**Hand-over after the visit to a caving club**

The club wants to look into side passages before sending people in. They need a small cave exploration rover with an arm, driven by radio from a laptop, with no trailing cable. It is a one-off; plan for one a year.

**What it must do**
- Map its surroundings all round and send live pictures in complete darkness.
- Warn the driver of drops ahead and behind.
- Pick up stones of up to 40 mm and 0.1 kg from the floor, 150 mm ahead of the body. Stones lie in cracks at any angle, so the grip has to suit them.
- Drive at 0.3 m/s or more, climb 20° rock ramps and pass over loose stones 20 mm high.
- Run for 2 hours on a charge, even when driving all the time.

**Limits**
- It must pass openings 350 mm wide and 400 mm high, with the arm stowed.
- Length with the arm stretched forward: up to 750 mm.
- One person carries it in with other gear: 6 kg at most.

**Environment**
- 0 to 35 °C, damp, with water dripping from the ceiling. It will not be driven into pools.

**What it must fit**
- The club owns a balancing charger for three-cell lithium packs (11.1 V). The pack must come out for charging.

**Money and upkeep**
- Parts and materials should stay under 1,200 euros. The members assemble it themselves and will keep changing sensors and electronics, so they must get at everything with hand tools and replace a broken part without a minimum order.

The designer's answer:

## What the cave asks of the drives and the arm

I plan for 5.5 kg, a weight of 54 N.

- **Ramp of 20°:** 54 × sin 20° = 18.5 N, or 4.6 N a wheel. On a 56 mm radius that is 0.26 N m, or 0.40 N m with 10 N of drag.
- **Turning on the spot:** with friction of 0.6, wheels 226 mm apart lengthwise and 286 mm across, the wheels push at most 54 × 0.6 × 113/143 = 26 N. That is 0.36 N m each, so ramp and turning set the motor size.
- **Arm level with a stone:** three servos of 55 g at 42, 94 and 168 mm, about 0.12 kg of hand parts near 150 mm, a light link, and 0.1 kg at 222 mm give about 0.58 N m at the shoulder.

## Getting along and getting through

| Choice | Taken | Alternative | Why it loses |
|---|---|---|---|
| Steering | four driven wheels, skid steering | four steered wheels | a 112 × 22 mm wheel swung 30° adds 26.5 mm a side: 361 mm against 350 |
| Motor place | under the rails | inside the body | the two front motors, each 68 mm long, would lie where the front boards stand |
| Body | slotted rails with sheet walls | one printed shell | each new sensor or drive position means a new shell |
| Second arm axis | roll along the arm | elbow | the fingers would always open sideways, whatever the crack |
| Arm's place | right front corner | middle of the front | it would stand before the camera |

The body turns the arm left and right, so the arm needs no base swivel.

## Drives that hang under the body

Each wheel has a 12 V, 37 mm gearmotor: 80 rpm unloaded, 0.375 N m rated and 1.35 N m at stall. At 112 mm diameter this gives 0.47 m/s at 12 V, about 0.43 m/s at the pack's 11.1 V and 0.35 m/s at its cut-off of 9 V, before the load slows the motors. Geared for 60 rpm, they would have more torque but miss 0.3 m/s below about 10.2 V, near the end of a charge. The motor hangs on a bent 2 mm steel bracket, shaft uppermost. A hexagon aluminium hub, 14 mm across flats, carries torque into the wheel.

The wheel runs on the gearbox's own bush. With the rover on two wheels, 27 N acts 14 mm outside it, or 0.38 N m. A separate axle bearing would relieve the bush but add a housing to every drive. The gearbox's permitted side load must be checked before the motors are ordered.

A printed cup covers each motor, and its duct plugs into a grommet in the floor, so no lead lies under the belly. The price is clearance: the brackets end 27.5 mm above the ground, while the rails are at 72 mm. A skid between the wheels on each side guards the rails.

## An arm from four hobby servos

Industrial actuators would take the whole budget, so all four axes use standard 40 × 20 mm servos. They are sealed against the drip, at a higher price than plain ones.

| Axis | Range | Needed | Rated / stall |
|---|---|---|---|
| Shoulder | −55 to 65° | 0.58 N m | 0.67 / 2 N m |
| Roll | ±90° | about 0.24 N m, hand bent sideways | 0.33 / 1 N m |
| Wrist | ±90° | about 0.24 N m | 0.33 / 1 N m |
| Gripper | 0 to 26° a finger | 0.2 N m | 0.33 / 1 N m |

The shoulder has the least margin. It and the wrist each have a 623 ball bearing opposite the servo, so the output shaft is not a cantilever. The roll axis has a 6803 bearing for the overhanging hand. Its horn slides on the spline, so that servo gives torque only.

From shoulder to fingertips the arm measures 94 + 74 + 62 = 230 mm. With the shoulder 166 mm up, it reaches the floor 159 mm ahead of its axis, about 190 mm ahead of the body.

One servo turns both fingers through 18-tooth gears of module 1.5. Each finger gets 0.1 N m, which is 1.8 N at 55 mm. Two rubber pads then hold 0.1 kg with friction above 0.27. The tip pads lean 20° inward, so they stand parallel at a gap of about 44 mm, close to the largest stone.

## Seeing in the dark

A bought laser scanner stands on the roof, where the body does not shade it. A night camera with two infrared lamps looks out of the front wall, and a second camera leans over the fingers. Seven distance sensors sit on the posts: four look sideways, and three tilt 20° down to find drops. The arm takes the eighth place.

## Materials and processes for a single rover

At one a year no mould pays. Everything made comes from stock, sheet or a printer.

| Pieces | Material | Process | What it asks of the shape |
|---|---|---|---|
| Rails, posts | 6063-T6 | sawn, cores tapped where screwed | square ends, one section |
| Walls, roof, floor | ABS, 3 mm | laser | flat, held in the slots |
| Caps, wheels, covers, arm, deck | PETG | filament printing | a flat side to print on |
| Bearing seats | PETG | printed, then reamed or bored; the roll bearing's neck milled | stock left on the seat |
| Motor brackets | S235, 2 mm | laser, one bend, paint | one flange |
| Hubs | 6061-T6 | sawn hexagon, turned | no milling |
| Seals and pads | foam, EPDM, rubber, felt | laser | flat |
| Circuit boards | FR4 | etched, assembled, lacquered | sockets masked |

## Power and leads

At full drive the rover draws 54 W: 23 W standing and 31 W for the wheels. A three-cell pack of 11.1 V and 10.5 Ah holds 117 Wh, so 117/54 = 2.2 h. A 15 A fuse and a two-pole switch in the rear wall cut everything. Converters feed 6 V to the servos and 5 V to the computers. Each servo has its own resettable fuse.

The arm's leads hang outside in loops, enter through a slot in the front wall, drop in a drip loop and each pass one of two clamps. Each kind of signal lead has its own plug.

## Keeping the drip out

The roof lies 7.5 mm below the rails' top and would hold water. A pipe in each corner leads it out under the floor, sealant closes the roof's edge, and the hatch has a gasket. Eight 5 mm holes drain the floor. The camera window, the lead slot, the 6.5 mm holes of the sensors' leads and four 2.5 mm holes in each side wall stay open.

## Building it and opening it again

1. Slide the slot nuts into the rails. Fit deck, boards and battery tray to the floor, and close the lower rails round it.
2. Stand the posts in and slide the four finished walls down their slots.
3. Screw on the arm's fork, then set in the finished arm and close the fork.
4. Plug the roof's leads, lower the lid and fit its four M5 screws.
5. Raise each drive into its grommet; then fit wheels, skids and sensors.
6. Strap in the pack and close the hatch.

Four screws free the lid, and two free a drive. The pack comes out through the hatch, after four screws.

## Check against the brief

| Target | Verdict |
|---|---|
| Opening 350 × 400 mm | met: 308 wide; 284 high driving, about 330 with the arm folded |
| Length 750 mm | met: about 656 mm |
| Mass 6 kg | 5.5 kg estimated; to be weighed |
| 0.3 m/s | met on level ground at 11.1 V: with 0.14 N m a wheel, an assumed drag of 10 N in all, 0.43 × (1 − 0.14/1.25) = 0.38 m/s. Not shown at the cut-off of 9 V: 0.35 × (1 − 0.14/1.01) = 0.30 m/s leaves nothing for the drivers' losses. Measure the drag, then settle gearing or cut-off. On the 20° ramp it is about 0.21 m/s at 9 V |
| 20° ramp | torque met for short climbs: 0.40 N m against 1.01 N m at stall. That is over the rated 0.375 N m, so heating on long ramps must be worked out; grip to be tested |
| 20 mm stones | met: 27.5 mm at the brackets |
| 2 h | 2.2 h calculated; not shown at 0 °C: 2 h take 108 of the 117 Wh, and cold lithium cells usually lose more than the rest. A larger pack and its tray must be worked out, then tested at 0 °C |
| Stone 40 mm, 0.1 kg | opening met: over 50 mm; hold on wet stone to be tested |
| Floor, 150 mm ahead | met: about 190 mm |
| Cracks at any angle | missed: roll turns the grip ±90°, but the straight arm slopes down at about 46°, so one finger then comes in below the other; nearer in, the wrist is bent and roll swings the hand aside. The roll axis must move between wrist and gripper, so that the hand can point down and turn to the crack; link lengths and the torques at shoulder and wrist must then be worked out anew, and reach, length and folded height checked again |
| Map all round | met with the arm level or lower, its leads below the scanner's windows at 257 mm; missed with it folded, as it stands in the scanner's view: the scanner must go higher or the arm fold lower |
| Pictures in darkness | to be tested |
| Warning of drops | missed at the right front corner; elsewhere to be tested. An eighth sensor on the lower front rail, clear of the arm's leads, must look down at the floor before the right front wheel; it costs the climate sensor its socket. Its place, its tilt and the way of its lead have to be worked out together with the leads of the changed arm |
| Radio, no cable | to be tested underground |
| Drip, damp, 0 to 35 °C | to be tested. The scanner, the camera over the fingers and the boards of the distance and climate sensors stand bare in the drip and need covers first. Plain servos would let the drip in, so the arm's four are sealed; when the roll axis moves, the shoulder's and the wrist's must also suit their new torques |
| Three-cell pack, removable | met; the pack has a balance lead, which the club's charger needs |
| Hand tools, single spares | access met: lid, hatch, drives and arm come off by screws; printed, sawn and laser-cut spares need no tooling; single circuit boards not costed, and a maker without a minimum order has to be found |
| 1,200 euros | not costed; hobby servos, printed parts and laser-cut sheet serve it, but the whole list must be priced before release |

**Weak spots that stay open**
- The wheels' ribs end 0.4 mm inside two smooth PETG rims. They bite in gravel, but on bare wet rock only the rims touch. The ramp needs friction of 0.36; rubber tyres are the first remedy if the rims don't give it.
- The drives are the lowest points and take the knocks.
- Spray from the front can enter the window and the slot; a pane and a flap must be added.
- The arm has no brakes and can sink when the supply is cut; fold it onto its bumper first.

The model that follows doesn't have these changes yet: the moved roll axis, the eighth distance sensor, the higher scanner or lower fold of the arm, the larger pack with its tray, the covers for scanner, finger camera and sensors, and the window's pane and the slot's flap. All of them hold up its release; the servos of shoulder and wrist must be settled before they are ordered.

design.py (build123d, millimetres) builds the pieces and their assembly, and ends with product, the parts list, where each made piece names the folder of its shop programs. Its other words: bodies: what moves as one, the first standing still; joins: how the copies of a body hold; joints: a tree, each at 0 in the pose drawn; couples: gears, screws, belts and cables; rolls: how it runs on the floor; cables: drawn only; order: each copy with the way it comes from, and how far; show: about six seconds of the product at work; along: threaded on before the wire is fixed; yearly: how many are made in a year; spec: the ratings, loads, sizes and flows of such a product; drives: what moves each axis; tools: tool points with their payload. Part 1 of 4:

FILE: design.py
"""Cave rover: four driven wheels, a laser scanner, a night camera and a servo arm with a gripper. It faces -y; its left is +x."""

import math

from build123d import *


# ---------------------------------------------------------------- frame
RAIL = 20  # slotted profile 20 x 20, slot 5
SLOT, LIP, SLOT_DEEP, SLOT_ROOM, CORE = 5, 1.8, 6.3, 11.5, 4.2
CORE_THREAD, CORE_DEEP, KEY_HOLE = 5, 14, 4  # M5 in the lower rails' ends and the posts' tops, and the key's way through the posts
WASHER_T = 0.5  # keeps the M4 screws 0.8 off the slots' floor
HALF_W, HALF_L, FRAME_H = 124, 188, 152  # over the rails
FRAME_Z = 72  # underside of the rails
TOP_Z, MID_Z = FRAME_Z + FRAME_H, FRAME_Z + FRAME_H / 2
RAIL_X, RAIL_Y = HALF_W - RAIL / 2, HALF_L - RAIL / 2
LONG_RAIL, CROSS_RAIL, WALL_H = 2 * (HALF_L - RAIL), 2 * (HALF_W - RAIL), FRAME_H - 2 * RAIL
CAP, CAP_ARM, CAP_WALL, CAP_SCREW, CAP_HOLE, GUSSET = 45, 24, 2, 33, 4.2, 7.2
CAP_PAD, CAP_KEY, LID_PLAY = 3, 0.8, 0.5  # a cap's seat for the post and its keys in the slots; room at each end of the lid's rails
POST_L, LID_SIDE_RAIL, LID_END_RAIL = FRAME_H - 2 * CAP_PAD, LONG_RAIL - 2 * LID_PLAY, CROSS_RAIL - 2 * LID_PLAY
SUNK_HEAD = 2.24  # of an ISO 10642 screw, in diameters
FIT, RUNNING, LEAD_IN = 0.2, 0.4, 0.5  # play of printed pockets and of printed pivots, and the chamfer at their mouths
PANEL, PANEL_LAP, PANEL_NOTCH = 3, 5.5, 5.8  # thickness, depth in the slots, notch at each corner
PANEL_IN = (RAIL - SLOT) / 2 + PANEL  # from the frame's outside to a panel's inner face
GASKET_T, GASKET_W, GASKET_SEAT = 3, 5, 2  # foam, and the gap that it is squeezed to
FLOOR_Z, ROOF_Z = FRAME_Z + PANEL_IN, TOP_Z - PANEL_IN + PANEL  # upper faces
WINDOW_W, WINDOW_H, WINDOW_Z = 88, 40, 159
CAMERA_Z = 157
LAMPS_X, LAMP_Z = (-27, -13, 13, 27), 196
CARRIER_X, CARRIER_Z, CARRIER_PITCH = 61, 154.5, (19, 59)  # four screws beside the window
ARM_SLOT_X, ARM_SLOT_Z = (-70, -51), (106, 180)
SIDE_HOLES = [(y, z) for y in (-78, 109) for z in (120, 138)]
LEAD_HOLE, LEAD_Z = 6.5, 144  # a four-way JST SH plug passes
SIDE_LEADS_Y, END_LEAD_X = (-157, 149), 84
CONTROLS_X, CONTROLS_Z = (-45, 0), 160
HATCH_Y, HATCH, HATCH_T, HATCH_PITCH, HATCH_FIELD = 78, (104, 112), 4, (86, 94), (4, 1.5)  # the field's margin and height
HATCH_LAP, HATCH_CORNER, HATCH_SEAL, HATCH_DRAIN = 5, 19, 3, 8  # the opening passes the pack on its loop
SCANNER_Y, SCANNER_D, SCANNER_BASE_H, SCANNER_H, SCANNER_PITCH = -20, 73, 27, 67, 40
LOBE_D, LOBE_OFF, HEAD_D, HEAD_H = 39, 15, 70, 12
CLIMATE_AT, ENTRY_AT = (-58, -124), (-75, -157)
ENTRY, ENTRY_WAYS = (10, 14, 2), [(-1.6, 1.2), (1.6, 1.2), (0, -1.9)]  # grommet of the roof's leads: hole, flange and its thickness, and a way for each lead
SCANNER_LEAD_D, SENSOR_LEAD_D, MOTOR_LEAD_D = 2, 1.3, 4
SCANNER_SEAL, SEAL_SEAT, BEAD = (42, 72, 1), 0.8, 3  # rubber under the scanner, the gap that it is squeezed to, and the sealant round the roof
DRAIN_PITCH, DRAIN_BORE, DRAIN_D, DRAIN_FLANGE = (178, 296), 6, 11, 14  # one in each corner of the roof
WEEP_HOLE, WEEP_PITCHES = 5, [(146, 326), (198, 268)]  # in the floor, on both sides of each cap's gusset
SIDE_PLATE, SIDE_PLATE_OUT, SIDE_PLATE_PITCH = (50, 56, 10), 154, 36

# ---------------------------------------------------------------- wheel drives
WHEEL_D, WHEEL_W, WHEEL_X, AXLE_Y = 112, 22, 132, 113
AXLE_Z = WHEEL_D / 2
RIM_IN, RIM_ROOT, RIM_FLANGE, RIBS, RIB_W = 44.5, 52, 2.5, 36, 4.5
SPOKES, SPOKE_W, NAVE_D = 8, 5, 26
WHEEL_TURNS = (-7, 20, 7, -20)
MOTOR_X = 123  # the gearbox's face
GEARBOX_D, GEARBOX_L, CAN_D, CAN_L, ENCODER_L = 37, 24, 34.5, 30.8, 13  # 37 mm spur gear motor
SHAFT_OFF, SHAFT_D, SHAFT_FLAT, SHAFT_L, FLAT_L, BOSS_D, BOSS_H, MOTOR_RING = 7, 6, 5.5, 21, 12, 12, 6, 31
BRACKET_T, BRACKET_R, BRACKET_W, BRACKET_DEEP, BRACKET_PITCH, BRACKET_NOSE = 2, 2, 62, 18, 50, 4.5
FELT_D, FELT_T = 14, 1
HUB_AF, HUB_L, HUB_BORE_L, HUB_SETS = 14, 21, 15, (5, 11)
HUB_FROM = BOSS_H + 0.8 * FELT_T  # the hub squeezes the felt by a fifth
COVER_L, COVER_WALL, COVER_END, COVER_SEAL = 83, 1.6, 2.5, (34, 1.8)  # with an O-ring on the motor's can
COVER_LUG, LUG_R = (16, -24, 9), 3.5  # the lugs' place and length; they lie low, out of the way to the bracket's screws
DUCT_DEEP, DUCT_D, DUCT_BORE, DUCT_UP = 74, 15.6, 12, 5  # the cover's duct for the lead, and how far it stands over the floor
GROMMET, BARB = (15, 20, 25, 2), 0.7  # round the duct: bore, hole, flange and its thickness
MOTOR_SOCKET = 11  # above the motor's axis

# ---------------------------------------------------------------- standard servo, 25-tooth spline
CASE_L, CASE_W, CASE_UP, CASE_DOWN, CASE_AX = 40.4, 20, 10, 30, 10.1
EARS, EAR_T, EAR_PITCH, EAR_HOLE = 54.5, 2.5, (49.5, 10), 4.4
COLLAR_D, COLLAR_H, SPLINE_D, SPLINE_H, SPLINE_TEETH = 13, 1.6, 5.9, 3.8, 25
EYELET_RIM, BOOT = (6.4, 0.4), (2, 6.5, 4)  # flange of the ears' eyelets; the boot round the lead
CASE_MID = CASE_AX - CASE_L / 2
SPLINE_TOP = CASE_UP + COLLAR_H + SPLINE_H
HORN_TOP, HORN_T, HORN_REACH, HORN_HOLES = SPLINE_TOP + 1.2, 2, 19, (9, 11.7, 14.4, 17.1)
ROUND_HORN_D, ROUND_HORN_RING = 20, 14
HORN_WEB = 1.5  # of the link, under the horn screw's head

# ---------------------------------------------------------------- arm: in each link x is forward, y to the left, z up
ARM_X, SHOULDER_OUT, SHOULDER_Z = -91.5, 45, 166
SHOULDER_Y = -HALF_L + PANEL_IN - PANEL - SHOULDER_OUT
SHOULDER_POSE, WRIST_POSE, FINGER_POSE = -9, 16, 3  # degrees up, up and open
SHOULDER_RANGE, ROLL_RANGE, WRIST_RANGE, FINGER_RANGE = (-55, 65), (-90, 90), (-90, 90), (0, 26)
UPPER_L, ROLL_X, GRIP_X, GRIP_Z = 94, 52, 74, -12
SERVO_Y = 8  # both pitch servos' ears
PLATE, HOLDER_T, GAP = 5, 8, 0.5
NEAR_Y = SERVO_Y + HORN_TOP - HORN_T  # inner face of the horn's plate
HOLDER_Y = SERVO_Y + EAR_T
IDLER_Y = SERVO_Y - CASE_DOWN - GAP - PLATE  # outer face of the idler's wall
FAR_Y = IDLER_Y - GAP  # inner face of the bearing's plate
BASE_FAR_Y = FAR_Y - HORN_T  # the same in the shoulder's fork
LEDGE_X, LEDGE_Z, LEDGE_EDGE, LEDGE_T = -31.5, (-5.5, 9.5), 4.5, 5.3  # the far cheek's screws, and the ledge that it is screwed to
PEG = (4, 3)  # clocks a far plate or cheek
IDLER_R, BEARING_D, BEARING_W, BEARING_SEAT = 9, 10, 4, 9.97  # bearing 623
CHEEK_R, TAIL_R, DISC_R, FOREARM_R = 22.5, 39.3, 21, 22
CHEEK_BACK, CHEEK_LOW, CHEEK_NECK, BASE_T, BASE_Z = -63, -56, -3, 4, (-36, 14)
COMB_X, COMB_Z, COMB_PITCH, COMB_TEETH = -9, -22, 5.3, 8
UPPER_FLOOR, UPPER_END, UPPER_TOP, UPPER_SIDES = (-22, -18.5), 66, 38.5, (-15, 13.5)
NOTCH, NOTCH_Z = (5, 2, 1.6), -16  # in the upper arm's near side, at the roll servo's lower ear
GUIDE_X, GUIDE_L, GUIDE_H, GUIDE_WAY = 28, 12, 6, (17, 4)
ROLL_BEARING, ROLL_RINGS, ROLL_SEAT_D, NECK_D = (17, 26, 5), (19.9, 23), 25.94, 16.98  # bearing 6803: its rings' shoulders, and its seats
ROLL_FLOAT, NECK_SHORT = 0.5, 0.2  # room over the spline, on which the horn slides, and what the neck lacks so that the horn clamps the inner ring
HOUSING_D, HOUSING_T, HOUSING_SEAT, HOUSING_PITCH, HOUSING_EAR, HOUSING_GRIP = 32, 6.6, 5.1, (15, 32), 4, 4.5
ROLL_BEARING_X = ROLL_X + HORN_TOP + ROLL_FLOAT
NOSE_X = ROLL_BEARING_X + ROLL_BEARING[2] - HOUSING_SEAT
BRACKET_BACK, WING_X, WING_R = NOSE_X + HOUSING_T + 2 * GAP - UPPER_L, -27.4, 22.3  # the wrist bracket's back, and its wing, which turns round the housing
BRIDGE_X, BLOCK_W, BLOCK_SIDES = 43, 24, (-25.5, 31.5)
MODULE, TEETH, BACKLASH = 1.5, 18, 0.25
PIVOT_Y = MODULE * TEETH / 2
FINGER_L, FINGER_H, TIP_H, PAD, FINGER_POCKET = 62, 18.5, 15, (15, 14, 1), 1.5
PAD_ANGLE, BOW_IN, BOW_PAD_X = 20, 2.5, 28  # the tips' pads lean inward, so that they stand parallel on a stone of 40
FINGER_Z = GRIP_Z + HORN_TOP - FINGER_POCKET
DECK_TOP, PIVOT_Z = FINGER_Z - GAP, FINGER_Z + 2.5
PIVOT_D, PIVOT_L, PIVOT_THREAD = 4, 10, 6  # shoulder screw; its shoulder seats on the insert and leaves the finger free
MAST_FOOT, MAST_TILT, MAST, MAST_SLOT, EYE_UP = (44, 20), 26, (25, 43, 16.5), (6.5, 10.5), 27
CAMERA_PITCH, EYE_BOARD, EYE_SOCKET = (21, 12.5), (25, 24, 1), (21, 5.5, 2.7)  # Raspberry Pi camera module 2: holes, board, and the socket on its back
EYE_TOP = 9.5  # from its lens to its upper edge
CLAMP, CLAMP_PAD, CLAMP_SEAT = (26, 5.5, 2.3), 2, 1.7  # a cable clamp's bar, its rubber, and the gap that this is squeezed to
STOW_POSE, BUMPER_AT, BUMPER = (65, 84), (-39, -17.5), (6, 2)  # shoulder and wrist folded back, and where the bumper then stands on the corner cap
CLIP_X, CLIP_W, CLIP_H, CLIP_OUT = 27, 9, 21, 9
LEAD_PLUG_AT, LEAD_PLUG = (-14, 31, 5), (16, 2.8, 8)  # where the gripper's lead parts
PAYLOAD = 0.1  # kg

# ---------------------------------------------------------------- sensors, boards, supply
PCB = 1.6
SENSOR, SENSOR_PITCH, SENSOR_Z, SENSOR_TILT, HOLDER_H, SENSOR_TAB = (25.4, 22), (20.3, 16.5), 148, 20, 5, 15.5
CARRIER_DEEP, CARRIER_WALL, CAMERA_BACK, LAMP_BACK = 17.5, 2.5, 11, 6.1
INFRARED_X, INFRARED_D, LENS_D = 27.5, 19, 14
LAMP_BOARD, LAMP_SCREW_X, LAMP_PLUG = (80, 12), 20, (-36, 0)
WRIST_BOARD, WRIST_PLUG, WRIST_HOLES_UP = (26, 23), (0, 7.5), 2.5
WORK_LAMP, LAMP_EAR, LED_UP, LED_PITCH = (17.5, -7), 4.5, 1.5, 2.54  # a white lamp on an ear of that board shines past the mast's far side
ZERO, ZERO_PITCH, ZERO_POWER_Y, SPACER_H = (30, 65), (23, 58), -21.5, 3  # Raspberry Pi Zero
COMPUTER, COMPUTER_PITCH, COMPUTER_AT = (85, 56), (58, 49), (44, -108)  # Raspberry Pi 4
HEADER_AT, HEADER_PINS, HEADER_H = (-10, 24.5), (2.54, 20), (2.5, 11)  # its 40-way header: the base, and the height of a board on it
HEADER_BOARD = (65, 26)
HEADER_INLET, CAMERA_OUTLET, SCANNER_PLUG, BUS_PLUG, SERIAL_PLUG = (-21, 8), (-3, 8), (17, 8), (-16, -8), (14, -8)  # on the header board
DRIVE_BOARD, DRIVE_PITCH, DRIVE_AT = (110, 80), (102, 72), (0, -15)
SERVO_BOARD, SERVO_PITCH, SERVO_AT = (90, 60), (82, 52), (-52, -104)
CONVERTER, CONVERTER_PITCH, CONVERTERS_AT = (34, 60), (27, 53), [(-80, -15), (80, -15)]
MOTOR_PLUGS = [(49, -18), (49, 18), (-49, -18), (-49, 18)]  # on the drive board
INLET, OUTLETS, HOST_PLUG = (0, 33), [(-26, 33), (26, 33)], (30, -34)
SERVO_INLET, SERVO_HOST = (-26, 23), (30, 25)  # on the servo board
SERVO_PLUGS, LAMP_PLUGS = [(x, -24.5) for x in (3.5, -8, -19.5, -31)], [(x, -25) for x in (15, 28)]
SENSOR_PLUGS = [(x, y) for y in (12, -8) for x in (-1, 11, 23, 35)]
DECK, DECK_Y, DECK_T, DECK_BOSS, STANDOFF_H = (200, 170), -55, 2.4, 6.6, 12
DECK_Z = FLOOR_Z + STANDOFF_H
BOARD_Z = DECK_Z + DECK_T + DECK_BOSS
ANCHORS_X, ANCHOR_Y, ANCHOR_Z = (-68, -38), -137.3, 135  # the clamps of the arm's leads, on the deck's front edge
DECK_FEET = [(x, y) for x in (-80, 80) for y in (-60, 23)] + [(x, -124) for x in (-64, 64)]
DECK_WAY, M12_HOLE = (32, -65), 12.2  # the front motors' leads come up through the deck here
BATTERY, TRAY_FLOOR, TRAY_WALL, TRAY_H, TRAY_PITCH, STRAP = (57, 70, 57), 6, 2, 24, (69, 48), (20, 1.5)
BATTERY_PLUG, PULL_LOOP, PULL_UP = (-15, 22), (15, 1.5), 55  # the loop rises this far over the pack, to just under the hatch
INSERT_D = 4  # hole of an M3 heat-set insert

X, Y, Z = Vector(1, 0, 0), Vector(0, 1, 0), Vector(0, 0, 1)
UP, DOWN = (Align.CENTER, Align.CENTER, Align.MIN), (Align.CENTER, Align.CENTER, Align.MAX)


def at(point, z=Z, x=None):
    """A place whose z points the given way."""
    return Location(Plane(origin=point, z_dir=z, x_dir=x or (Y if abs(z.X) > 0.9 else X)))


def grid(pitch, centre=(0, 0)):
    return [(centre[0] + i * pitch[0] / 2, centre[1] + j * pitch[1] / 2) for i in (-1, 1) for j in (-1, 1)]


def side(y):
    """The plane of a link's side view; extrusions run from it toward -y."""
    return Plane.XZ.offset(-y)


def block(xs, ys, zs, mode=Mode.ADD):
    with Locations((sum(xs) / 2, sum(ys) / 2, sum(zs) / 2)):
        Box(*(abs(b - a) for a, b in (xs, ys, zs)), mode=mode)


def holes(places, d, depth, start=0):
    """Holes along the shanks of the screws at these places, from start to depth under their heads."""
    with Locations(*[place * Pos(0, 0, -start) for place in places]):
        Cylinder(d / 2, depth - start, align=DOWN, mode=Mode.SUBTRACT)


def mouth(place, d):
    """The lead-in of a round pocket that opens toward the place's z."""
    with Locations(place):
        Cone(d / 2 - 0.1, d / 2 + LEAD_IN, LEAD_IN + 0.1, align=DOWN, mode=Mode.SUBTRACT)


def sunk_holes(places, d, depth):
    """For ISO 10642 screws, whose heads lie flush at these places."""
    with Locations(*places):
        CounterSinkHole(d / 2 + 0.2, SUNK_HEAD * d / 2 + 0.02, depth, 90)


# ---------------------------------------------------------------- places of the frame
SIGNS = [(sx, sy) for sx in (1, -1) for sy in (-1, 1)]  # left front, left rear, right front, right rear
LEVELS = (FRAME_Z + RAIL / 2, TOP_Z - RAIL / 2)
LONG_RAILS, LID_SIDE_RAILS = ([at((sx * RAIL_X, -length / 2, z), Y) for sx in (1, -1)] for length, z in zip((LONG_RAIL, LID_SIDE_RAIL), LEVELS))
CROSS_RAILS, LID_END_RAILS = ([at((-length / 2, sy * RAIL_Y, z), X) for sy in (-1, 1)] for length, z in zip((CROSS_RAIL, LID_END_RAIL), LEVELS))
POSTS = [Pos(sx * RAIL_X, sy * RAIL_Y, FRAME_Z + CAP_PAD) for sx, sy in SIGNS]
FRAME_SCREWS = [p * q for rails, length in ((LONG_RAILS, LONG_RAIL), (CROSS_RAILS, CROSS_RAIL)) for p in rails for q in (at((0, 0, -LIP), -Z), Pos(0, 0, length + LIP))]
CORNERS = [(Vector(sx * HALF_W, sy * HALF_L, MID_Z + sz * FRAME_H / 2), (-sx * X, -sy * Y, -sz * Z)) for sz in (-1, 1) for sy in (-1, 1) for sx in (1, -1)]
CAPS = [at(corner, c, a if a.cross(b).dot(c) > 0 else b) for corner, (a, b, c) in CORNERS]
ON_CAP_RAILS = [at(way * CAP_SCREW + across * RAIL / 2, -Z, way) for way, across in ((X, Y), (Y, X))]
ON_CAP_POST = at((RAIL / 2, RAIL / 2, -CAP_WALL), -Z)
CAP_SEATS = [p * q for p in CAPS for q in ON_CAP_RAILS]
CAP_RAIL_SCREWS = [p * Pos(0, 0, CAP_WALL) for p in CAP_SEATS]  # sunk in the caps' level faces
LID_SCREWS = [p * ON_CAP_POST for p in CAPS[4:]]
HEADED_SEATS = [at((sx * HALF_W, sy * RAIL_Y, FRAME_Z + CAP_SCREW), sx * X, Z) for sx, sy in SIGNS]
CAP_WASHERS = [p * Pos(0, 0, CAP_WALL) for p in HEADED_SEATS]

# each panel's inner face, z outward
LEFT, RIGHT = at((HALF_W - PANEL_IN, 0, MID_Z), X), at((PANEL_IN - HALF_W, 0, MID_Z), -X, -Y)
FRONT, REAR = at((0, PANEL_IN - HALF_L, MID_Z), -Y), at((0, HALF_L - PANEL_IN, MID_Z), Y, -X)
ROOF, FLOOR = Pos(0, 0, ROOF_Z - PANEL), at((0, 0, FLOOR_Z), -Z)
SIDE_PANELS = [LEFT, at((PANEL_IN - PANEL - HALF_W, 0, MID_Z), X)]
HATCH_SCREWS = [Pos(x, y, ROOF_Z + HATCH_T) for x, y in grid(HATCH_PITCH, (0, HATCH_Y))]
ROOF_INSERTS = [p * Pos(0, 0, -HATCH_T) for p in HATCH_SCREWS]
SCANNER = Pos(0, SCANNER_Y, ROOF_Z + SEAL_SEAT)
SCANNER_SCREWS = [at((x, y, ROOF_Z - PANEL), -Z) for x, y in grid((SCANNER_PITCH,) * 2, (0, SCANNER_Y))]
DRAINS, DRAIN_L = [Pos(x, y, FLOOR_Z) for x, y in grid(DRAIN_PITCH)], ROOF_Z - PANEL - GASKET_SEAT - FLOOR_Z
SWITCH, FUSE = (at((x, HALF_L - PANEL_IN + PANEL, CONTROLS_Z), Y, Z) for x in CONTROLS_X)
SIDE_PLATES = [at((sx * RAIL_X, 0, FRAME_Z), -Z, sx * X) for sx in (1, -1)]
SIDE_PLATE_SEATS = [p * at((0, k * SIDE_PLATE_PITCH / 2, 0), Z, Y) for p in SIDE_PLATES for k in (-1, 1)]
SIDE_PLATE_SCREWS = [p * Pos(0, 0, 6.5) for p in SIDE_PLATE_SEATS]

# each gearbox's face, z outward along the shaft, y up
AXLES = [at((sx * MOTOR_X, sy * AXLE_Y, AXLE_Z), sx * X, sx * Y) for sx, sy in SIGNS]
SHAFTS = [p * Rot(0, 0, turn) for p, turn in zip(AXLES, WHEEL_TURNS)]
MOTOR_HOLES = [(MOTOR_RING / 2 * math.cos(math.radians(a)), MOTOR_RING / 2 * math.sin(math.radians(a)) - SHAFT_OFF) for a in (30, 150, 210, 330, 90, 270)]
MOTOR_SCREWS = [p * Pos(x, y, BRACKET_T) for p in AXLES for x, y in MOTOR_HOLES[:4]]
BRACKET_HOLES = [at((k * BRACKET_PITCH / 2, FRAME_Z - AXLE_Z - BRACKET_T, RAIL_X - MOTOR_X), -Y, -k * X) for k in (-1, 1)]
BRACKET_WASHERS = [p * q for p in AXLES for q in BRACKET_HOLES]
COVER_HOLES = [Pos(k * COVER_LUG[0], COVER_LUG[1], BRACKET_T) for k in (-1, 1)]
COVER_SCREWS = [p * q for p in AXLES for q in COVER_HOLES]
ON_CAN = Pos(0, -SHAFT_OFF, -GEARBOX_L - COVER_SEAL[1] / 2 - 0.2)
DUCT = at((0, FLOOR_Z - AXLE_Z, -DUCT_DEEP), Y)  # where a cover's duct passes the floor's upper face
GROMMETS = [p * DUCT * at((0, 0, -PANEL), -Z) for p in AXLES]  # pushed in from below, as the ducts are
HUBS = [p * Pos(0, 0, HUB_FROM) for p in SHAFTS]
HUB_SET_SCREWS = [p * at((0, SHAFT_FLAT - SHAFT_D / 2 + 4, z), Y) for p in HUBS for z in HUB_SETS]
WHEELS = [p * Pos(0, 0, WHEEL_X - MOTOR_X) for p in SHAFTS]
WHEEL_SCREWS = [p * Pos(0, 0, WHEEL_W) for p in WHEELS]

# sensors: a post's face, z outward
HOLDERS = [at((sx * HALF_W, sy * RAIL_Y, SENSOR_Z), sx * X, -sy * Y) for sx, sy in SIGNS]  # x away from the corner
WEDGES = [at((sx * RAIL_X, sy * HALF_L, SENSOR_Z), sy * Y, -sy * X) for sx, sy in SIGNS if (sx, sy) != (-1, -1)]
ON_HOLDER, ON_WEDGE = Pos(3, 0, HOLDER_H), Pos(0, 0, HOLDER_H + 1.5) * Rot(SENSOR_TILT, 0, 0)
SENSORS = [p * ON_HOLDER for p in HOLDERS] + [p * ON_WEDGE for p in WEDGES]
SENSOR_HOLES = [Pos(k * SENSOR_PITCH[0] / 2, SENSOR_PITCH[1] / 2, PCB) for k in (-1, 1)]
SENSOR_SCREWS = [p * q for p in SENSORS for q in SENSOR_HOLES]
HOLDER_SEATS = [p * at((0, SENSOR_TAB, 0), Z, Y) for p in HOLDERS + WEDGES]
HOLDER_SCREWS = [p * Pos(0, 0, 3) for p in HOLDER_SEATS]
CLIMATE = Pos(*CLIMATE_AT, ROOF_Z + HOLDER_H) * Rot(0, 0, 90)
CLIMATE_SCREWS = [CLIMATE * q for q in SENSOR_HOLES]

# behind the front wall: its inner face at the window's middle, z forward, y up
CARRIER = FRONT * Pos(0, WINDOW_Z - MID_Z, 0)
CARRIER_HOLES = [Pos(x, y, PANEL) for x, y in grid(CARRIER_PITCH, (CARRIER_X, CARRIER_Z - WINDOW_Z))]
ON_CARRIER_CAMERA = Pos(0, CAMERA_Z - WINDOW_Z, -CAMERA_BACK)
CAMERA_HOLES = [Pos(x, y, PCB) for x, y in grid(CAMERA_PITCH, (0, CAMERA_PITCH[1] / 2))]
ON_CARRIER_LAMPS = Pos(0, LAMP_Z - WINDOW_Z, -LAMP_BACK)
LAMP_HOLES = [Pos(k * LAMP_SCREW_X, 0, PCB) for k in (-1, 1)]
ON_CARRIER_ZERO = at((CARRIER_X, CARRIER_Z - WINDOW_Z, -CARRIER_DEEP - SPACER_H), -Z)
ZERO_HOLES = [Pos(x, y, PCB) for x, y in grid(ZERO_PITCH)]
FRONT_CAMERA, LAMPS, SMALL_COMPUTER = CARRIER * ON_CARRIER_CAMERA, CARRIER * ON_CARRIER_LAMPS, CARRIER * ON_CARRIER_ZERO
LEDS = [LAMPS * Pos(x, 0, PCB + LED_UP) for x in LAMPS_X]
SPACERS = [SMALL_COMPUTER * p * Pos(0, 0, -PCB - SPACER_H) for p in ZERO_HOLES]

# on the floor
COMPUTER_HOLES = grid(COMPUTER_PITCH, (3.5 + (COMPUTER_PITCH[0] - COMPUTER[0]) / 2, 0))
DECK_HOLES = [(COMPUTER_AT[0] + x, COMPUTER_AT[1] + y) for x, y in COMPUTER_HOLES] + grid(DRIVE_PITCH, DRIVE_AT) + grid(SERVO_PITCH, SERVO_AT) + [p for c in CONVERTERS_AT for p in grid(CONVERTER_PITCH, c)]
HEADER = Pos(*COMPUTER_AT, BOARD_Z + PCB) * Pos(*HEADER_AT, HEADER_H[1])
HEADER_HOLES = [(k * COMPUTER_PITCH[0] / 2, 0) for k in (-1, 1)]
HEADER_SCREWS = [HEADER * Pos(x, y, PCB) for x, y in HEADER_HOLES]  # they hold that side of the computer too
BOARD_SCREWS = [Pos(x, y, BOARD_Z + PCB) for k, (x, y) in enumerate(DECK_HOLES) if k not in (1, 3)]
CLAMP_HOLES = [Pos(k * CAMERA_PITCH[0] / 2, 0, CLAMP_SEAT + CLAMP[2]) for k in (-1, 1)]  # from the face that a clamp presses the cable on
ANCHORS = [Pos(x, ANCHOR_Y, ANCHOR_Z) for x in ANCHORS_X]
ANCHOR_SCREWS = [p * q for p in ANCHORS for q in CLAMP_HOLES]
STANDOFFS = [Pos(x, y, FLOOR_Z) for x, y in DECK_FEET]
DECK_SCREWS = [p * Pos(0, 0, STANDOFF_H + DECK_T) for p in STANDOFFS]
TRAY_FEET = grid(TRAY_PITCH, (0, HATCH_Y))
FLOOR_SCREWS = [at((x, y, FLOOR_Z - PANEL), -Z) for x, y in DECK_FEET + TRAY_FEET]
TRAY_INSERTS = [at((x, y, FLOOR_Z), -Z) for x, y in TRAY_FEET]
TRAY = Pos(0, HATCH_Y, FLOOR_Z)

# ---------------------------------------------------------------- places of the arm
ARM = Location((ARM_X, SHOULDER_Y, SHOULDER_Z), (0, 0, -90))
UPPER = ARM * Rot(0, -SHOULDER_POSE, 0)
WRIST = UPPER * Pos(UPPER_L, 0, 0)
HAND = WRIST * Rot(0, -WRIST_POSE, 0)
LEFT_FINGER = HAND * Pos(GRIP_X, PIVOT_Y, FINGER_Z) * Rot(0, 0, FINGER_POSE)
RIGHT_FINGER = HAND * Pos(GRIP_X, -PIVOT_Y, FINGER_Z) * Rot(0, 0, -FINGER_POSE)
PITCH_SEAT, ROLL_SEAT = at((0, SERVO_Y, 0), Y, X), at((ROLL_X, 0, 0), X, -Z)
WRIST_SEAT, GRIP_SEAT = at((0, SERVO_Y, 0), Y, -Z), at((GRIP_X, PIVOT_Y, GRIP_Z), Z, Y)
SERVOS = [UPPER * PITCH_SEAT, UPPER * ROLL_SEAT, WRIST * WRIST_SEAT, HAND * GRIP_SEAT]
OUTPUTS = [ARM * PITCH_SEAT, UPPER * ROLL_SEAT, HAND * PITCH_SEAT, LEFT_FINGER * Pos(0, 0, FINGER_POCKET - HORN_TOP)]
EAR_HOLES = [at((x, y, 0), -Z) for x, y in grid(EAR_PITCH, (CASE_MID, 0))]
EYELETS = [p * q for p in SERVOS for q in EAR_HOLES]
EAR_SCREWS = [p * Pos(0, 0, EYELET_RIM[1]) for p in EYELETS]
HORN_SCREW = Pos(0, 0, HORN_TOP + HORN_WEB)
RING_HOLES = [Rot(0, 0, 45 + 90 * k) * at((ROUND_HORN_RING / 2, 0, HORN_TOP - HORN_T), -Z) for k in range(4)]
HORN_SCREWS = [OUTPUTS[k] * HORN_SCREW for k in (0, 2, 3)]
ROLL_HORN = ROLL_SEAT * Pos(0, 0, ROLL_FLOAT)
ROUND_HORNS = [UPPER * ROLL_HORN, OUTPUTS[3]]
ROLL_HORN_SCREWS, RING_SCREWS = ([p * q for q in RING_HOLES] for p in ROUND_HORNS)
IDLER = at((0, IDLER_Y, 0), -Y)
IDLERS = [UPPER * IDLER, WRIST * IDLER]
SHIM_L = [IDLER_Y - y + PLATE - BEARING_W for y in (BASE_FAR_Y, FAR_Y)]
BEARINGS = [p * Pos(0, 0, length) for p, length in zip(IDLERS, SHIM_L)]
NOSE, ROLL_RING = at((NOSE_X, 0, 0), X), at((ROLL_BEARING_X, 0, 0), X)
HOUSING_HOLES = [Pos(x, y, HOUSING_GRIP) for x, y in grid(HOUSING_PITCH)]
POST_X, POST_Y = PANEL_IN - PANEL - SHOULDER_OUT, -RAIL_X - ARM_X  # the right front post's slot, seen from the shoulder
BASE_HOLES = [at((BASE_T - SHOULDER_OUT, y, z), X) for y in (-5, 14) for z in (10, -26)]
POST_HOLES = [at((POST_X + BASE_T, POST_Y, z), X, Z) for z in (-17, -30)]
LEDGE_HOLES = [at((LEDGE_X, BASE_FAR_Y, z), -Y) for z in LEDGE_Z]
LEDGE_PEG = at((LEDGE_X, BASE_FAR_Y, sum(LEDGE_Z) / 2), -Y)
CHEEK_INSERTS, CHEEK_SCREWS = ([ARM * p * Pos(0, 0, up) for p in LEDGE_HOLES] for up in (0, PLATE))
BLOCK_INSERTS = [p * Pos(0, 0, -BASE_T - PANEL) for p in BASE_HOLES]
GUIDES = [Pos(GUIDE_X, 0, CASE_L - CASE_AX + FIT), Pos(UPPER_END - GUIDE_L / 2, 0, UPPER_TOP)]
GUIDE_HOLES = [Pos(k * 3, UPPER_SIDES[0] + 2.3, 2) for k in (-1, 1)]
GUIDE_SCREWS = [p * q for p in GUIDES for q in GUIDE_HOLES]
FAR_HOLES = [at((x, FAR_Y - PLATE, z), -Y) for x, z in ((48, -3.5), (58.5, -16))]
FAR_PEG = at((56, FAR_Y, -3.5), -Y)
PIVOT = Pos(GRIP_X, -PIVOT_Y, PIVOT_Z)
MAST_BACK = Pos(MAST_FOOT[0], 0, MAST_FOOT[1]) * Rot(0, MAST_TILT, 0) * at((0, 0, 0), X)  # the mast's back: z along the camera's view, y up
MAST_HOLES = [at((51.5, y, DECK_TOP - 5), -Z) for y in (-6, 6)]
EYE = MAST_BACK * Pos(0, EYE_UP, MAST_SLOT[1] - EYE_BOARD[2])
FOIL_CLAMP = MAST_BACK * Pos(0, EYE_UP + CAMERA_PITCH[1], MAST_SLOT[0])
CLAMPS = [HAND * FOIL_CLAMP] + ANCHORS
STOWED = Rot(0, -STOW_POSE[0], 0) * Pos(UPPER_L, 0, 0) * Rot(0, -STOW_POSE[1], 0)
BUMPER_SEAT = STOWED.inverse() * Pos(*BUMPER_AT, TOP_Z + CAP_WALL - SHOULDER_Z + BUMPER[1])
WRIST_LAMP = MAST_BACK * at((0, EYE_UP + CAMERA_PITCH[1] / 2 - WRIST_HOLES_UP, -1), -Z, -X)
WHITE_LED = WRIST_LAMP * at((*WORK_LAMP, -LED_UP), -Z)
WRIST_HOLES = grid(CAMERA_PITCH, (0, WRIST_HOLES_UP))
(WRIST_W, WRIST_H), (EAR_X, EAR_Y) = [size / 2 for size in WRIST_BOARD], [v + LAMP_EAR for v in WORK_LAMP]
WRIST_OUTLINE = [(-WRIST_W, -WRIST_H), (EAR_X, -WRIST_H), (EAR_X, EAR_Y), (WRIST_W, EAR_Y), (WRIST_W, WRIST_H), (-WRIST_W, WRIST_H)]
EYE_HOLES = [Pos(x, y, PCB) for x, y in WRIST_HOLES]
CLIP = at((CLIP_X, NEAR_Y + PLATE, 0), Y)
CLIP_HOLES = [at((0, k * (CLIP_H - 5) / 2, -2), -Z) for k in (-1, 1)]
PAD_TURN = Rot(0, 0, -PAD_ANGLE)
TIP = Vector(FINGER_L, -PIVOT_Y) + (PAD_TURN * Pos(-0.5, PAD[2])).position  # of the left finger: its pad's edge lies on the hand's middle
TIP_PAD = TIP + (PAD_TURN * Pos(-PAD[0] / 2, 0)).position
PADS = [p * Pos(x, k * y, TIP_H / 2) * Rot(0, 0, -k * angle) * at((0, 0, 0), -k * Y)
        for p, k in ((LEFT_FINGER, 1), (RIGHT_FINGER, -1)) for x, y, angle in ((TIP_PAD.X, TIP_PAD.Y, PAD_ANGLE), (BOW_PAD_X, BOW_IN, 0))]

SLOT_SEATS = HEADED_SEATS + [p * Pos(0, 0, -BRACKET_T) for p in BRACKET_WASHERS] + SIDE_PLATE_SEATS + [ARM * p * Pos(0, 0, -BASE_T) for p in POST_HOLES]
POST_WASHERS = [ARM * p for p in POST_HOLES]
CAP_SCREWS, BRACKET_SCREWS, POST_SCREWS = ([p * Pos(0, 0, WASHER_T) for p in seats] for seats in (CAP_WASHERS, BRACKET_WASHERS, POST_WASHERS))
NUTS_M4, NUTS_M3 = ([p * Pos(0, 0, -LIP) for p in seats] for seats in (SLOT_SEATS, HOLDER_SEATS + CAP_SEATS))


# ---------------------------------------------------------------- frame
def rail_section():
    neck, shoulder, floor = RAIL / 2 - LIP, RAIL / 2 - 3, RAIL / 2 - SLOT_DEEP
    half = [(RAIL / 2 + LEAD_IN, SLOT / 2 + 2 * LEAD_IN), (RAIL / 2 - LEAD_IN, SLOT / 2), (neck, SLOT / 2), (neck, SLOT_ROOM / 2), (shoulder, SLOT_ROOM / 2), (floor, SLOT_ROOM / 2 - shoulder + floor)]
    with BuildSketch() as section:
        RectangleRounded(RAIL, RAIL, 1.5)
        with PolarLocations(0, 4):
            Polygon(*half, *[(u, -v) for u, v in reversed(half)], align=None, mode=Mode.SUBTRACT)
        Circle(CORE / 2, mode=Mode.SUBTRACT)
    return section.sketch


def rail(length, tapped=True):
    with BuildPart() as part:
        extrude(rail_section(), amount=length)
        if tapped:
            holes([at((0, 0, 0), -Z), Pos(0, 0, length)], CORE_THREAD, CORE_DEEP)
    return part.part


def make_long_rail():
    return rail(LONG_RAIL)


def make_cross_rail():
    return rail(CROSS_RAIL)


def make_lid_side_rail():
    return rail(LID_SIDE_RAIL, tapped=False)


def make_lid_end_rail():
    return rail(LID_END_RAIL, tapped=False)


def make_post():
    """The frame screws' heads lie in its slots; a key reaches each through the post and the cap's corner hole. Its top takes a screw of the lid."""
    with BuildPart() as post:
        extrude(rail_section(), amount=POST_L)
        holes([at(face * RAIL / 2 + Z * (RAIL / 2 - CAP_PAD), face) for face in (X, Y)], KEY_HOLE, RAIL)
        holes([Pos(0, 0, POST_L)], CORE_THREAD, CORE_DEEP)
    return post.part


def make_corner_cap():
    """Three plates round the frame's corner; the gussets between the rails close a socket for each. Its level plate, at z = 0, is screwed to both rails."""
    end, arm, socket = CAP - CAP_WALL, CAP_ARM - CAP_WALL, RAIL + FIT
    with BuildPart() as cap:
        for face in (Plane.XY, Plane.YZ, Plane.ZX):
            with BuildSketch(face):
                Polygon((-CAP_WALL, -CAP_WALL), (end, -CAP_WALL), (end, arm), (arm, end), (-CAP_WALL, end), align=None)
                if face != Plane.XY:
                    with Locations((RAIL / 2, RAIL / 2), (CAP_SCREW, RAIL / 2), (RAIL / 2, CAP_SCREW)):
                        Circle(CAP_HOLE / 2, mode=Mode.SUBTRACT)
            extrude(amount=-CAP_WALL)
            with BuildSketch(face):
                Polygon((socket, socket), (end, socket), (end, arm), (arm, end), (socket, end), align=None)
            extrude(amount=GUSSET)
        mouths = [e for e in cap.edges().filter_by(GeomType.LINE) if abs(e.length - GUSSET) < 0.01 and sorted(round(v, 1) for v in e.center())[1:] == [socket, end]]
        chamfer(mouths, 0.6)
        with BuildSketch(Plane.XY.offset(end)):  # the lead-in of the post's socket
            with Locations((socket / 2, socket / 2)):
                Rectangle(socket + 1.6, socket + 1.6)
        extrude(amount=-1, taper=45, mode=Mode.SUBTRACT)
        block((0, RAIL - FIT), (0, RAIL - FIT), (0, CAP_PAD))
        with Locations(*ON_CAP_RAILS):
            Box(2 * (end - CAP_SCREW - 1), SLOT - RUNNING, CAP_KEY, align=DOWN)
        sunk_holes([p * Pos(0, 0, CAP_WALL) for p in ON_CAP_RAILS], 3, CAP_WALL + CAP_KEY)
        sunk_holes([ON_CAP_POST], CORE_THREAD, CAP_WALL + CAP_PAD)
    return cap.part


def panel_outline(width, height, inset=0):
    """A panel for this opening between the rails, with its corners notched for the posts and the frame screws."""
    size = width + 2 * (PANEL_LAP - inset), height + 2 * (PANEL_LAP - inset)
    with BuildSketch() as outline:
        Rectangle(*size)
        with Locations(*grid(size)):
            Rectangle(2 * PANEL_NOTCH, 2 * PANEL_NOTCH, mode=Mode.SUBTRACT)
    return outline.sketch


def panel(outline, rounds=(), windows=()):
    """rounds: (diameter, centres); windows: (size, centre)."""
    with BuildPart() as sheet:
        with BuildSketch():
            add(outline)
            for d, centres in rounds:
                with Locations(*centres):
                    Circle(d / 2, mode=Mode.SUBTRACT)
            for size, centre in windows:
                with Locations(centre):
                    Rectangle(*size, mode=Mode.SUBTRACT)
        extrude(amount=PANEL)
    return sheet.part


def seen_on(face, places):
    return [tuple((face.inverse() * p).position)[:2] for p in places]


def make_side_panel():
    return panel(panel_outline(LONG_RAIL, WALL_H), [(2.5, [(y, z - MID_Z) for y, z in SIDE_HOLES]), (LEAD_HOLE, [(y, LEAD_Z - MID_Z) for y in SIDE_LEADS_Y])])


def make_front_panel():
    screws = seen_on(FRONT, [CARRIER * p for p in CARRIER_HOLES] + [ARM * p for p in BASE_HOLES])
    slot = (ARM_SLOT_X[1] - ARM_SLOT_X[0], ARM_SLOT_Z[1] - ARM_SLOT_Z[0]), (sum(ARM_SLOT_X) / 2, sum(ARM_SLOT_Z) / 2 - MID_Z)
    rounds = [(3.4, screws), (5.4, seen_on(FRONT, LEDS)), (LEAD_HOLE, [(END_LEAD_X, LEAD_Z - MID_Z)])]
    return panel(panel_outline(CROSS_RAIL, WALL_H), rounds, [((WINDOW_W, WINDOW_H), (0, WINDOW_Z - MID_Z)), slot])


def make_rear_panel():
    rounds = [(M12_HOLE, seen_on(REAR, [FUSE])), (LEAD_HOLE, [(k * END_LEAD_X, LEAD_Z - MID_Z) for k in (-1, 1)])]
    return panel(panel_outline(CROSS_RAIL, WALL_H), rounds, [((22, 28.7), *seen_on(REAR, [SWITCH]))])  # cut-out of a 31 x 25 rocker switch


def hatch_opening(inset=0):
    with BuildSketch() as opening:
        Rectangle(*[size - 2 * (HATCH_LAP + inset) for size in HATCH])
        chamfer(opening.vertices(), HATCH_CORNER - 0.6 * inset)
    return opening.sketch


def make_roof():
    rounds = [(3.4, seen_on(ROOF, SCANNER_SCREWS)), (INSERT_D, seen_on(ROOF, ROOF_INSERTS)), (ENTRY[0], [ENTRY_AT]), (DRAIN_BORE, grid(DRAIN_PITCH))]
    return panel(panel_outline(CROSS_RAIL, LONG_RAIL) - Pos(0, HATCH_Y) * hatch_opening(), rounds)


def make_floor():
    weeps = [p for pitch in WEEP_PITCHES for p in grid(pitch)]
    rounds = [(3.4, seen_on(FLOOR, FLOOR_SCREWS)), (GROMMET[1], seen_on(FLOOR, GROMMETS)), (DRAIN_D + FIT, seen_on(FLOOR, DRAINS)), (WEEP_HOLE, weeps)]
    return panel(panel_outline(CROSS_RAIL, LONG_RAIL), rounds)


def gasket(width, height, wall=True):  # presses the panel against the slot's outer lip, so that it doesn't rattle
    """A wall's gasket leaves the top edge bare for the lid, and its lower corners are slanted to wedge into the posts' slots."""
    edge, low = width / 2 + PANEL_LAP - 1, PANEL_NOTCH - height / 2 - PANEL_LAP + 1
    with BuildPart() as foam:
        with BuildSketch():
            add(panel_outline(width, height, 1))
            if wall:
                inner, foot = edge - GASKET_W - 2, low - PANEL_NOTCH + GASKET_W
                Polygon((-inner, foot + 15), (3 - inner, foot), (inner - 3, foot), (inner, foot + 15), (inner, height), (-inner, height), align=None, mode=Mode.SUBTRACT)
                for k in (-1, 1):
                    Polygon(*[(k * (edge - PANEL_NOTCH), low), (k * edge, low), (k * edge, low + 15)][::k], align=None, mode=Mode.SUBTRACT)
                with Locations((0, -low)):
                    Rectangle(2 * edge, height, align=(Align.CENTER, Align.MIN), mode=Mode.SUBTRACT)
            else:
                add(panel_outline(width, height, 1 + GASKET_W), mode=Mode.SUBTRACT)
        extrude(amount=-GASKET_T)
    return foam.part


def make_side_gasket():
    return gasket(LONG_RAIL, WALL_H)


def make_end_gasket():
    return gasket(CROSS_RAIL, WALL_H)


def make_flat_gasket():
    return gasket(CROSS_RAIL, LONG_RAIL, wall=False)


def make_hatch_gasket():
    with BuildPart() as foam:
        with BuildSketch():
            add(hatch_opening(-HATCH_SEAL))
            add(hatch_opening(), mode=Mode.SUBTRACT)
        extrude(amount=-GASKET_T)
    return foam.part


def make_drain_pipe():
    """Stands in the floor, and leads the water that falls on the roof out under the body."""
    bore, pipe, flange = DRAIN_BORE / 2, DRAIN_D / 2, DRAIN_FLANGE / 2
    cone = 1.5 + flange - pipe
    with BuildPart() as drain:
        with BuildSketch(Plane.XZ):
            Polygon((bore, -2 * PANEL), (pipe - LEAD_IN, -2 * PANEL), (pipe, LEAD_IN - 2 * PANEL), (pipe, 0), (flange, 0), (flange, 1.5), (pipe, cone),
                    (pipe, DRAIN_L - cone), (flange, DRAIN_L - 1.5), (flange, DRAIN_L), (bore, DRAIN_L), align=None)
        revolve(axis=Axis.Z)
    return drain.part


def make_drain_seal():
    return make_sleeve(DRAIN_BORE + 1, DRAIN_FLANGE, GASKET_T)


def make_scanner_seal():
    """Closes round each of the scanner's four screws."""
    bore, outside, thick = SCANNER_SEAL
    with BuildPart() as seal:
        with BuildSketch():
            Circle(outside / 2)
            Circle(bore / 2, mode=Mode.SUBTRACT)
            with Locations(*grid((SCANNER_PITCH,) * 2)):
                Circle(1.7, mode=Mode.SUBTRACT)
        extrude(amount=thick)
    return seal.part


def make_roof_sealant():
    """A bead on the roof, along the lid's rails and across the caps' gussets: it keeps the water from the slots and the open corners."""
    end, arm = CAP - CAP_WALL - RAIL, CAP_ARM - CAP_WALL - RAIL
    corner = [(0, end), (arm, end), (end, arm), (end, 0)]
    with BuildPart() as bead:
        with BuildSketch():
            Polygon(*[(sx * (CROSS_RAIL / 2 - u), sy * (LONG_RAIL / 2 - v)) for sx, sy in ((1, 1), (-1, 1), (-1, -1), (1, -1)) for u, v in corner[::sx * sy]], align=None)
        extrude(amount=BEAD)
        with BuildSketch() as tray:
            Rectangle(CROSS_RAIL, LONG_RAIL)
            chamfer(tray.vertices(), end + arm)
            offset(amount=-BEAD)
        extrude(amount=BEAD, taper=-40, mode=Mode.SUBTRACT)
    return bead.part


def make_hatch():
    (margin, high), screws = HATCH_FIELD, [Pos(x, y, HATCH_T) for x, y in grid(HATCH_PITCH)]
    with BuildPart() as hatch:
        with BuildSketch():
            RectangleRounded(*HATCH, 5)
        extrude(amount=HATCH_T)
        chamfer(hatch.faces().sort_by(Axis.Z)[-1].edges(), 0.8)
        with BuildSketch(Plane.XY.offset(HATCH_T)):
            RectangleRounded(*[size - 2 * margin for size in HATCH], 3)
        extrude(amount=high)
        chamfer(hatch.faces().sort_by(Axis.Z)[-1].edges(), 0.5)
        holes(screws, 3.4, HATCH_T)
        holes(screws, 6.2, 0, -high)
        with BuildSketch():  # a rim that finds the roof's opening
            add(hatch_opening(GAP))
            add(hatch_opening(3), mode=Mode.SUBTRACT)
        extrude(amount=-PANEL)
        chamfer(hatch.faces().sort_by(Axis.Z)[0].outer_wire().edges(), 0.8)
        with BuildSketch():  # the gasket's groove; the edge outside it seats on the roof
            add(hatch_opening(-HATCH_SEAL - 0.3))
            with Locations((0, HATCH[1] / 2)):  # a notch at the rear drains the groove
                Rectangle(HATCH_DRAIN, HATCH_LAP)
            add(hatch_opening(GAP), mode=Mode.SUBTRACT)
        extrude(amount=GASKET_SEAT, mode=Mode.SUBTRACT)
    return hatch.part


def make_side_plate():
    """The skid between the wheels; z points down from the rail."""
    long, wide, thick = SIDE_PLATE
    out = SIDE_PLATE_OUT - RAIL_X
    with BuildPart() as plate:
        block((out - long, out), (-wide / 2, wide / 2), (0, thick))
        chamfer(plate.edges(), 0.4)
        screws = [Pos(0, k * SIDE_PLATE_PITCH / 2, thick) for k in (-1, 1)]
        holes(screws, 4.5, thick)
        holes(screws, 8.4, thick - 6.5)
    return plate.part

def sensor_mount(face):
    """A body under the sensor board, a tab for the screw, and a key that lies in the post's slot."""
    wide, high = SENSOR
    low, top = ((face * Pos(0, k * high / 2, 0)).position for k in (-1, 1))
    with BuildPart() as mount:
        with BuildSketch(Plane.YZ.offset(face.position.X)):
            Polygon((low.Y, 0), (top.Y, 0), (top.Y, top.Z), (low.Y, low.Z), align=None)
        extrude(amount=wide / 2, both=True)
        with BuildSketch():
            with Locations((0, SENSOR_TAB - 5)):
                SlotOverall(20, 10, rotation=90)
        extrude(amount=3)
        block((FIT / 2 - SLOT / 2, SLOT / 2 - FIT / 2), (low.Y, 8), (-1.6, 0))
        chamfer(mount.faces().sort_by(Axis.Z)[0].edges().filter_by(Axis.Y), 0.4)
        holes([Pos(0, SENSOR_TAB, 3)], 3.4, 3)
        holes([face * p for p in SENSOR_HOLES], 1.6, PCB + HOLDER_H)
    return mount.part


def make_sensor_holder():
    return sensor_mount(ON_HOLDER)


def make_sensor_wedge():
    return sensor_mount(ON_WEDGE)


def make_climate_mount():
    """Glued on the roof, which then needs no holes for it; water and air pass under the board."""
    with BuildPart() as mount:
        Box(*SENSOR, HOLDER_H, align=DOWN)
        fillet(mount.edges().filter_by(Axis.Z), 2)
        Box(SENSOR_PITCH[0] - 5, SENSOR[1], HOLDER_H - 1.5, align=DOWN, mode=Mode.SUBTRACT)
        holes(SENSOR_HOLES, 1.6, PCB + HOLDER_H)
    return mount.part


# ---------------------------------------------------------------- wheel drive
def bracket_face():
    """The motor's flange, up to where the bend begins."""
    top, nose, low = FRAME_Z - AXLE_Z - BRACKET_T - BRACKET_R, COVER_LUG[0] + BRACKET_NOSE, COVER_LUG[1] - BRACKET_NOSE
    with BuildSketch() as face:
        Polygon((nose, low), (BRACKET_W / 2, 2), (BRACKET_W / 2, top), (-BRACKET_W / 2, top), (-BRACKET_W / 2, 2), (-nose, low), align=None)
        fillet(face.vertices().group_by(Axis.Y)[0], BRACKET_NOSE)
        Circle(BOSS_D / 2 + 0.15, mode=Mode.SUBTRACT)
        with Locations(*MOTOR_HOLES[:4], *seen_on(Pos(), COVER_HOLES)):
            Circle(1.7, mode=Mode.SUBTRACT)
    return face.sketch


def make_motor_bracket():
    top, outer = FRAME_Z - AXLE_Z, BRACKET_R + BRACKET_T
    with BuildPart() as bracket:
        extrude(bracket_face(), amount=BRACKET_T, dir=Z)
        with BuildSketch(Plane.YZ):
            with Locations((top - outer, -BRACKET_R)):
                Circle(outer)
                Circle(BRACKET_R, mode=Mode.SUBTRACT)
                Rectangle(outer, outer, align=Align.MIN, mode=Mode.INTERSECT)
        extrude(amount=BRACKET_W / 2, both=True)
        block((-BRACKET_W / 2, BRACKET_W / 2), (top - BRACKET_T, top), (-BRACKET_DEEP, -BRACKET_R))
        holes(BRACKET_HOLES, 4.5, BRACKET_T)
    return bracket.part


def make_motor_cover():
    """A cup over gearbox, motor and encoder, against stones and water. Its wider bore squeezes the O-ring on the can by a fifth.
    Its duct plugs into a grommet in the floor, so that the lead is nowhere outside, and ends above any water that stands there."""
    wide, narrow = CAN_D / 2 + 0.8 * COVER_SEAL[1], CAN_D / 2 + RUNNING
    step, end, outside = -GEARBOX_L - 1.4 * COVER_SEAL[1], -COVER_L, wide + COVER_WALL
    (x, y, long), axis, bend = COVER_LUG, Axis((0, -SHAFT_OFF, 0), Z), BRACKET_R + FIT
    reach, duct = math.hypot(x, y + SHAFT_OFF) + LUG_R + 1, FLOOR_Z - AXLE_Z + SHAFT_OFF + DUCT_UP
    with BuildPart() as cover:
        with BuildSketch():
            for k in (-1, 1):
                SlotCenterPoint((k * x / 2, (y - SHAFT_OFF) / 2), (k * x, y), 2 * LUG_R)
        extrude(amount=-long - reach)
        with BuildSketch(Plane.XZ.offset(SHAFT_OFF)):
            Polygon((0, 0), (0, -long - reach), (reach, -long), (reach, 0), align=None)
        revolve(axis=axis, mode=Mode.INTERSECT)
        with Locations(DUCT * Pos(0, 0, DUCT_UP)):
            Cylinder(DUCT_D / 2, duct, align=DOWN)
        chamfer(cover.edges().group_by(Axis.Y)[-1], 1)
        with BuildSketch(Plane.XZ.offset(SHAFT_OFF)):
            Polygon((0, end), (narrow, end), (narrow + COVER_WALL, end + COVER_WALL), (narrow + COVER_WALL, step - 4), (outside, step - 2), (outside, 0), (0, 0), align=None)
        revolve(axis=axis)
        with BuildSketch(Plane.XZ.offset(SHAFT_OFF)):
            Polygon((0, 0), (wide + LEAD_IN, 0), (wide, -1.5), (wide, step), (narrow, step), (narrow, end + COVER_END), (0, end + COVER_END), align=None)
        revolve(axis=axis, mode=Mode.SUBTRACT)
        holes([DUCT * Pos(0, 0, DUCT_UP)], DUCT_BORE, duct)
        with BuildSketch(Plane.YZ):  # room for the bracket's bend
            with Locations((FRAME_Z - AXLE_Z - BRACKET_T - bend, -bend)):
                Rectangle(bend, bend, align=Align.MIN)
                Circle(bend, mode=Mode.SUBTRACT)
        extrude(amount=outside, both=True, mode=Mode.SUBTRACT)
        holes(COVER_HOLES, 2.4, BRACKET_T + long)
    return cover.part


def make_felt_ring():
    with BuildPart() as ring:
        with BuildSketch():
            Circle(FELT_D / 2)
            Circle(SHAFT_D / 2, mode=Mode.SUBTRACT)
        extrude(amount=FELT_T)
    return ring.part


def make_hub():
    corner, cone = HUB_AF / math.sqrt(3), (SHAFT_D - 3) / 2 / math.tan(math.radians(59))
    with BuildPart() as hub:
        with BuildSketch():
            RegularPolygon(HUB_AF / 2, 6, major_radius=False)
        extrude(amount=HUB_L)
        with BuildSketch(Plane.XZ):  # the bore takes a 6 mm D shaft
            Polygon((SHAFT_D / 2 + 0.4, 0), (corner - 1, 0), (corner + 0.5, 1.5), (corner + 0.5, HUB_L - 1.5), (corner - 1, HUB_L), (1.5, HUB_L),
                    (1.5, HUB_BORE_L + cone), (SHAFT_D / 2, HUB_BORE_L), (SHAFT_D / 2, 0.4), align=None)
        revolve(axis=Axis.Z, mode=Mode.INTERSECT)
        holes([at((0, HUB_AF / 2, z), Y) for z in HUB_SETS], 3, HUB_AF / 2)
    return hub.part


def wheel_window():
    with BuildSketch() as window:
        Circle(RIM_IN)
        Circle(NAVE_D / 2, mode=Mode.SUBTRACT)
        with PolarLocations(0, SPOKES // 2, angular_range=180):
            Rectangle(WHEEL_D, SPOKE_W, mode=Mode.SUBTRACT)
        fillet(window.vertices().filter_by(lambda v: math.hypot(v.X, v.Y) > NAVE_D), 3.5)
        fillet(window.vertices().filter_by(lambda v: math.hypot(v.X, v.Y) < NAVE_D), 1.5)
    return window.sketch


def make_wheel():
    socket = HUB_FROM + HUB_L - (WHEEL_X - MOTOR_X)
    with BuildPart() as wheel:
        with BuildSketch():
            Circle(RIM_ROOT)
            with PolarLocations(WHEEL_D / 2 - 3.4, RIBS):
                RectangleRounded(6, RIB_W, 1.2)
        extrude(amount=WHEEL_W)
        with Locations((0, 0, 0), (0, 0, WHEEL_W - RIM_FLANGE)):
            Cylinder(WHEEL_D / 2, RIM_FLANGE, align=UP)
        chamfer([f.outer_wire().edge() for f in wheel.faces().sort_by(Axis.Z)[::len(wheel.faces()) - 1]], 0.5)
        extrude(wheel_window(), amount=WHEEL_W, dir=Z, mode=Mode.SUBTRACT)
        chamfer([edge for window in wheel.faces().sort_by(Axis.Z)[-1].inner_wires() for edge in window.edges()], 0.8)
        with BuildSketch():
            RegularPolygon((HUB_AF + FIT) / 2, 6, major_radius=False)
        extrude(amount=socket, mode=Mode.SUBTRACT)
        chamfer(wheel.edges().group_by(Axis.Z)[0].filter_by(lambda e: e.center().length < HUB_AF * 0.6), 0.6)
        sunk_holes([Pos(0, 0, WHEEL_W)], 3, WHEEL_W)
    return wheel.part


# ---------------------------------------------------------------- inside the body
def make_front_carrier():
    """A hood behind the window, with the seats of camera, lamp board and small computer."""
    back, inner = -CARRIER_DEEP, CARRIER_WALL - CARRIER_DEEP
    w, h = WINDOW_W / 2 + 0.5, WINDOW_H / 2 + 0.5
    wing, ends = (w, CARRIER_X + ZERO[0] / 2 + 1), [CARRIER_Z - WINDOW_Z + k * CARRIER_PITCH[1] / 2 for k in (-1, 1)]
    camera, lamps = [ON_CARRIER_CAMERA * p for p in CAMERA_HOLES], [ON_CARRIER_LAMPS * p for p in LAMP_HOLES]
    with BuildPart() as carrier:
        block((-w - 2, w + 2), (-h - 2, h + 2), (back, 0))
        block((-w, w), (-h, h), (inner, 0), Mode.SUBTRACT)
        block((-LAMP_SCREW_X - 4, LAMP_SCREW_X + 4), (h, LAMP_Z - WINDOW_Z + 4), (back, inner))
        block(wing, ends, (back, inner))
        for y in ends:
            block(wing, (y - 4, y + 4), (back, 0))
        block((w, w + 2), ends, (back, 0))
        for screws, top in ((camera, -CAMERA_BACK), (lamps, -LAMP_BACK)):
            with Locations(*[(p.position.X, p.position.Y, inner) for p in screws]):
                Cylinder(2.7, top - inner, align=UP)
            holes(screws, 1.6, 7)
        block((-9, 9), (h - 4, h), (back, inner), Mode.SUBTRACT)  # way of the camera's flat cable
        holes(CARRIER_HOLES, 2.4, 11)
        holes([ON_CARRIER_ZERO * p for p in ZERO_HOLES], 2, 11)
    return carrier.part
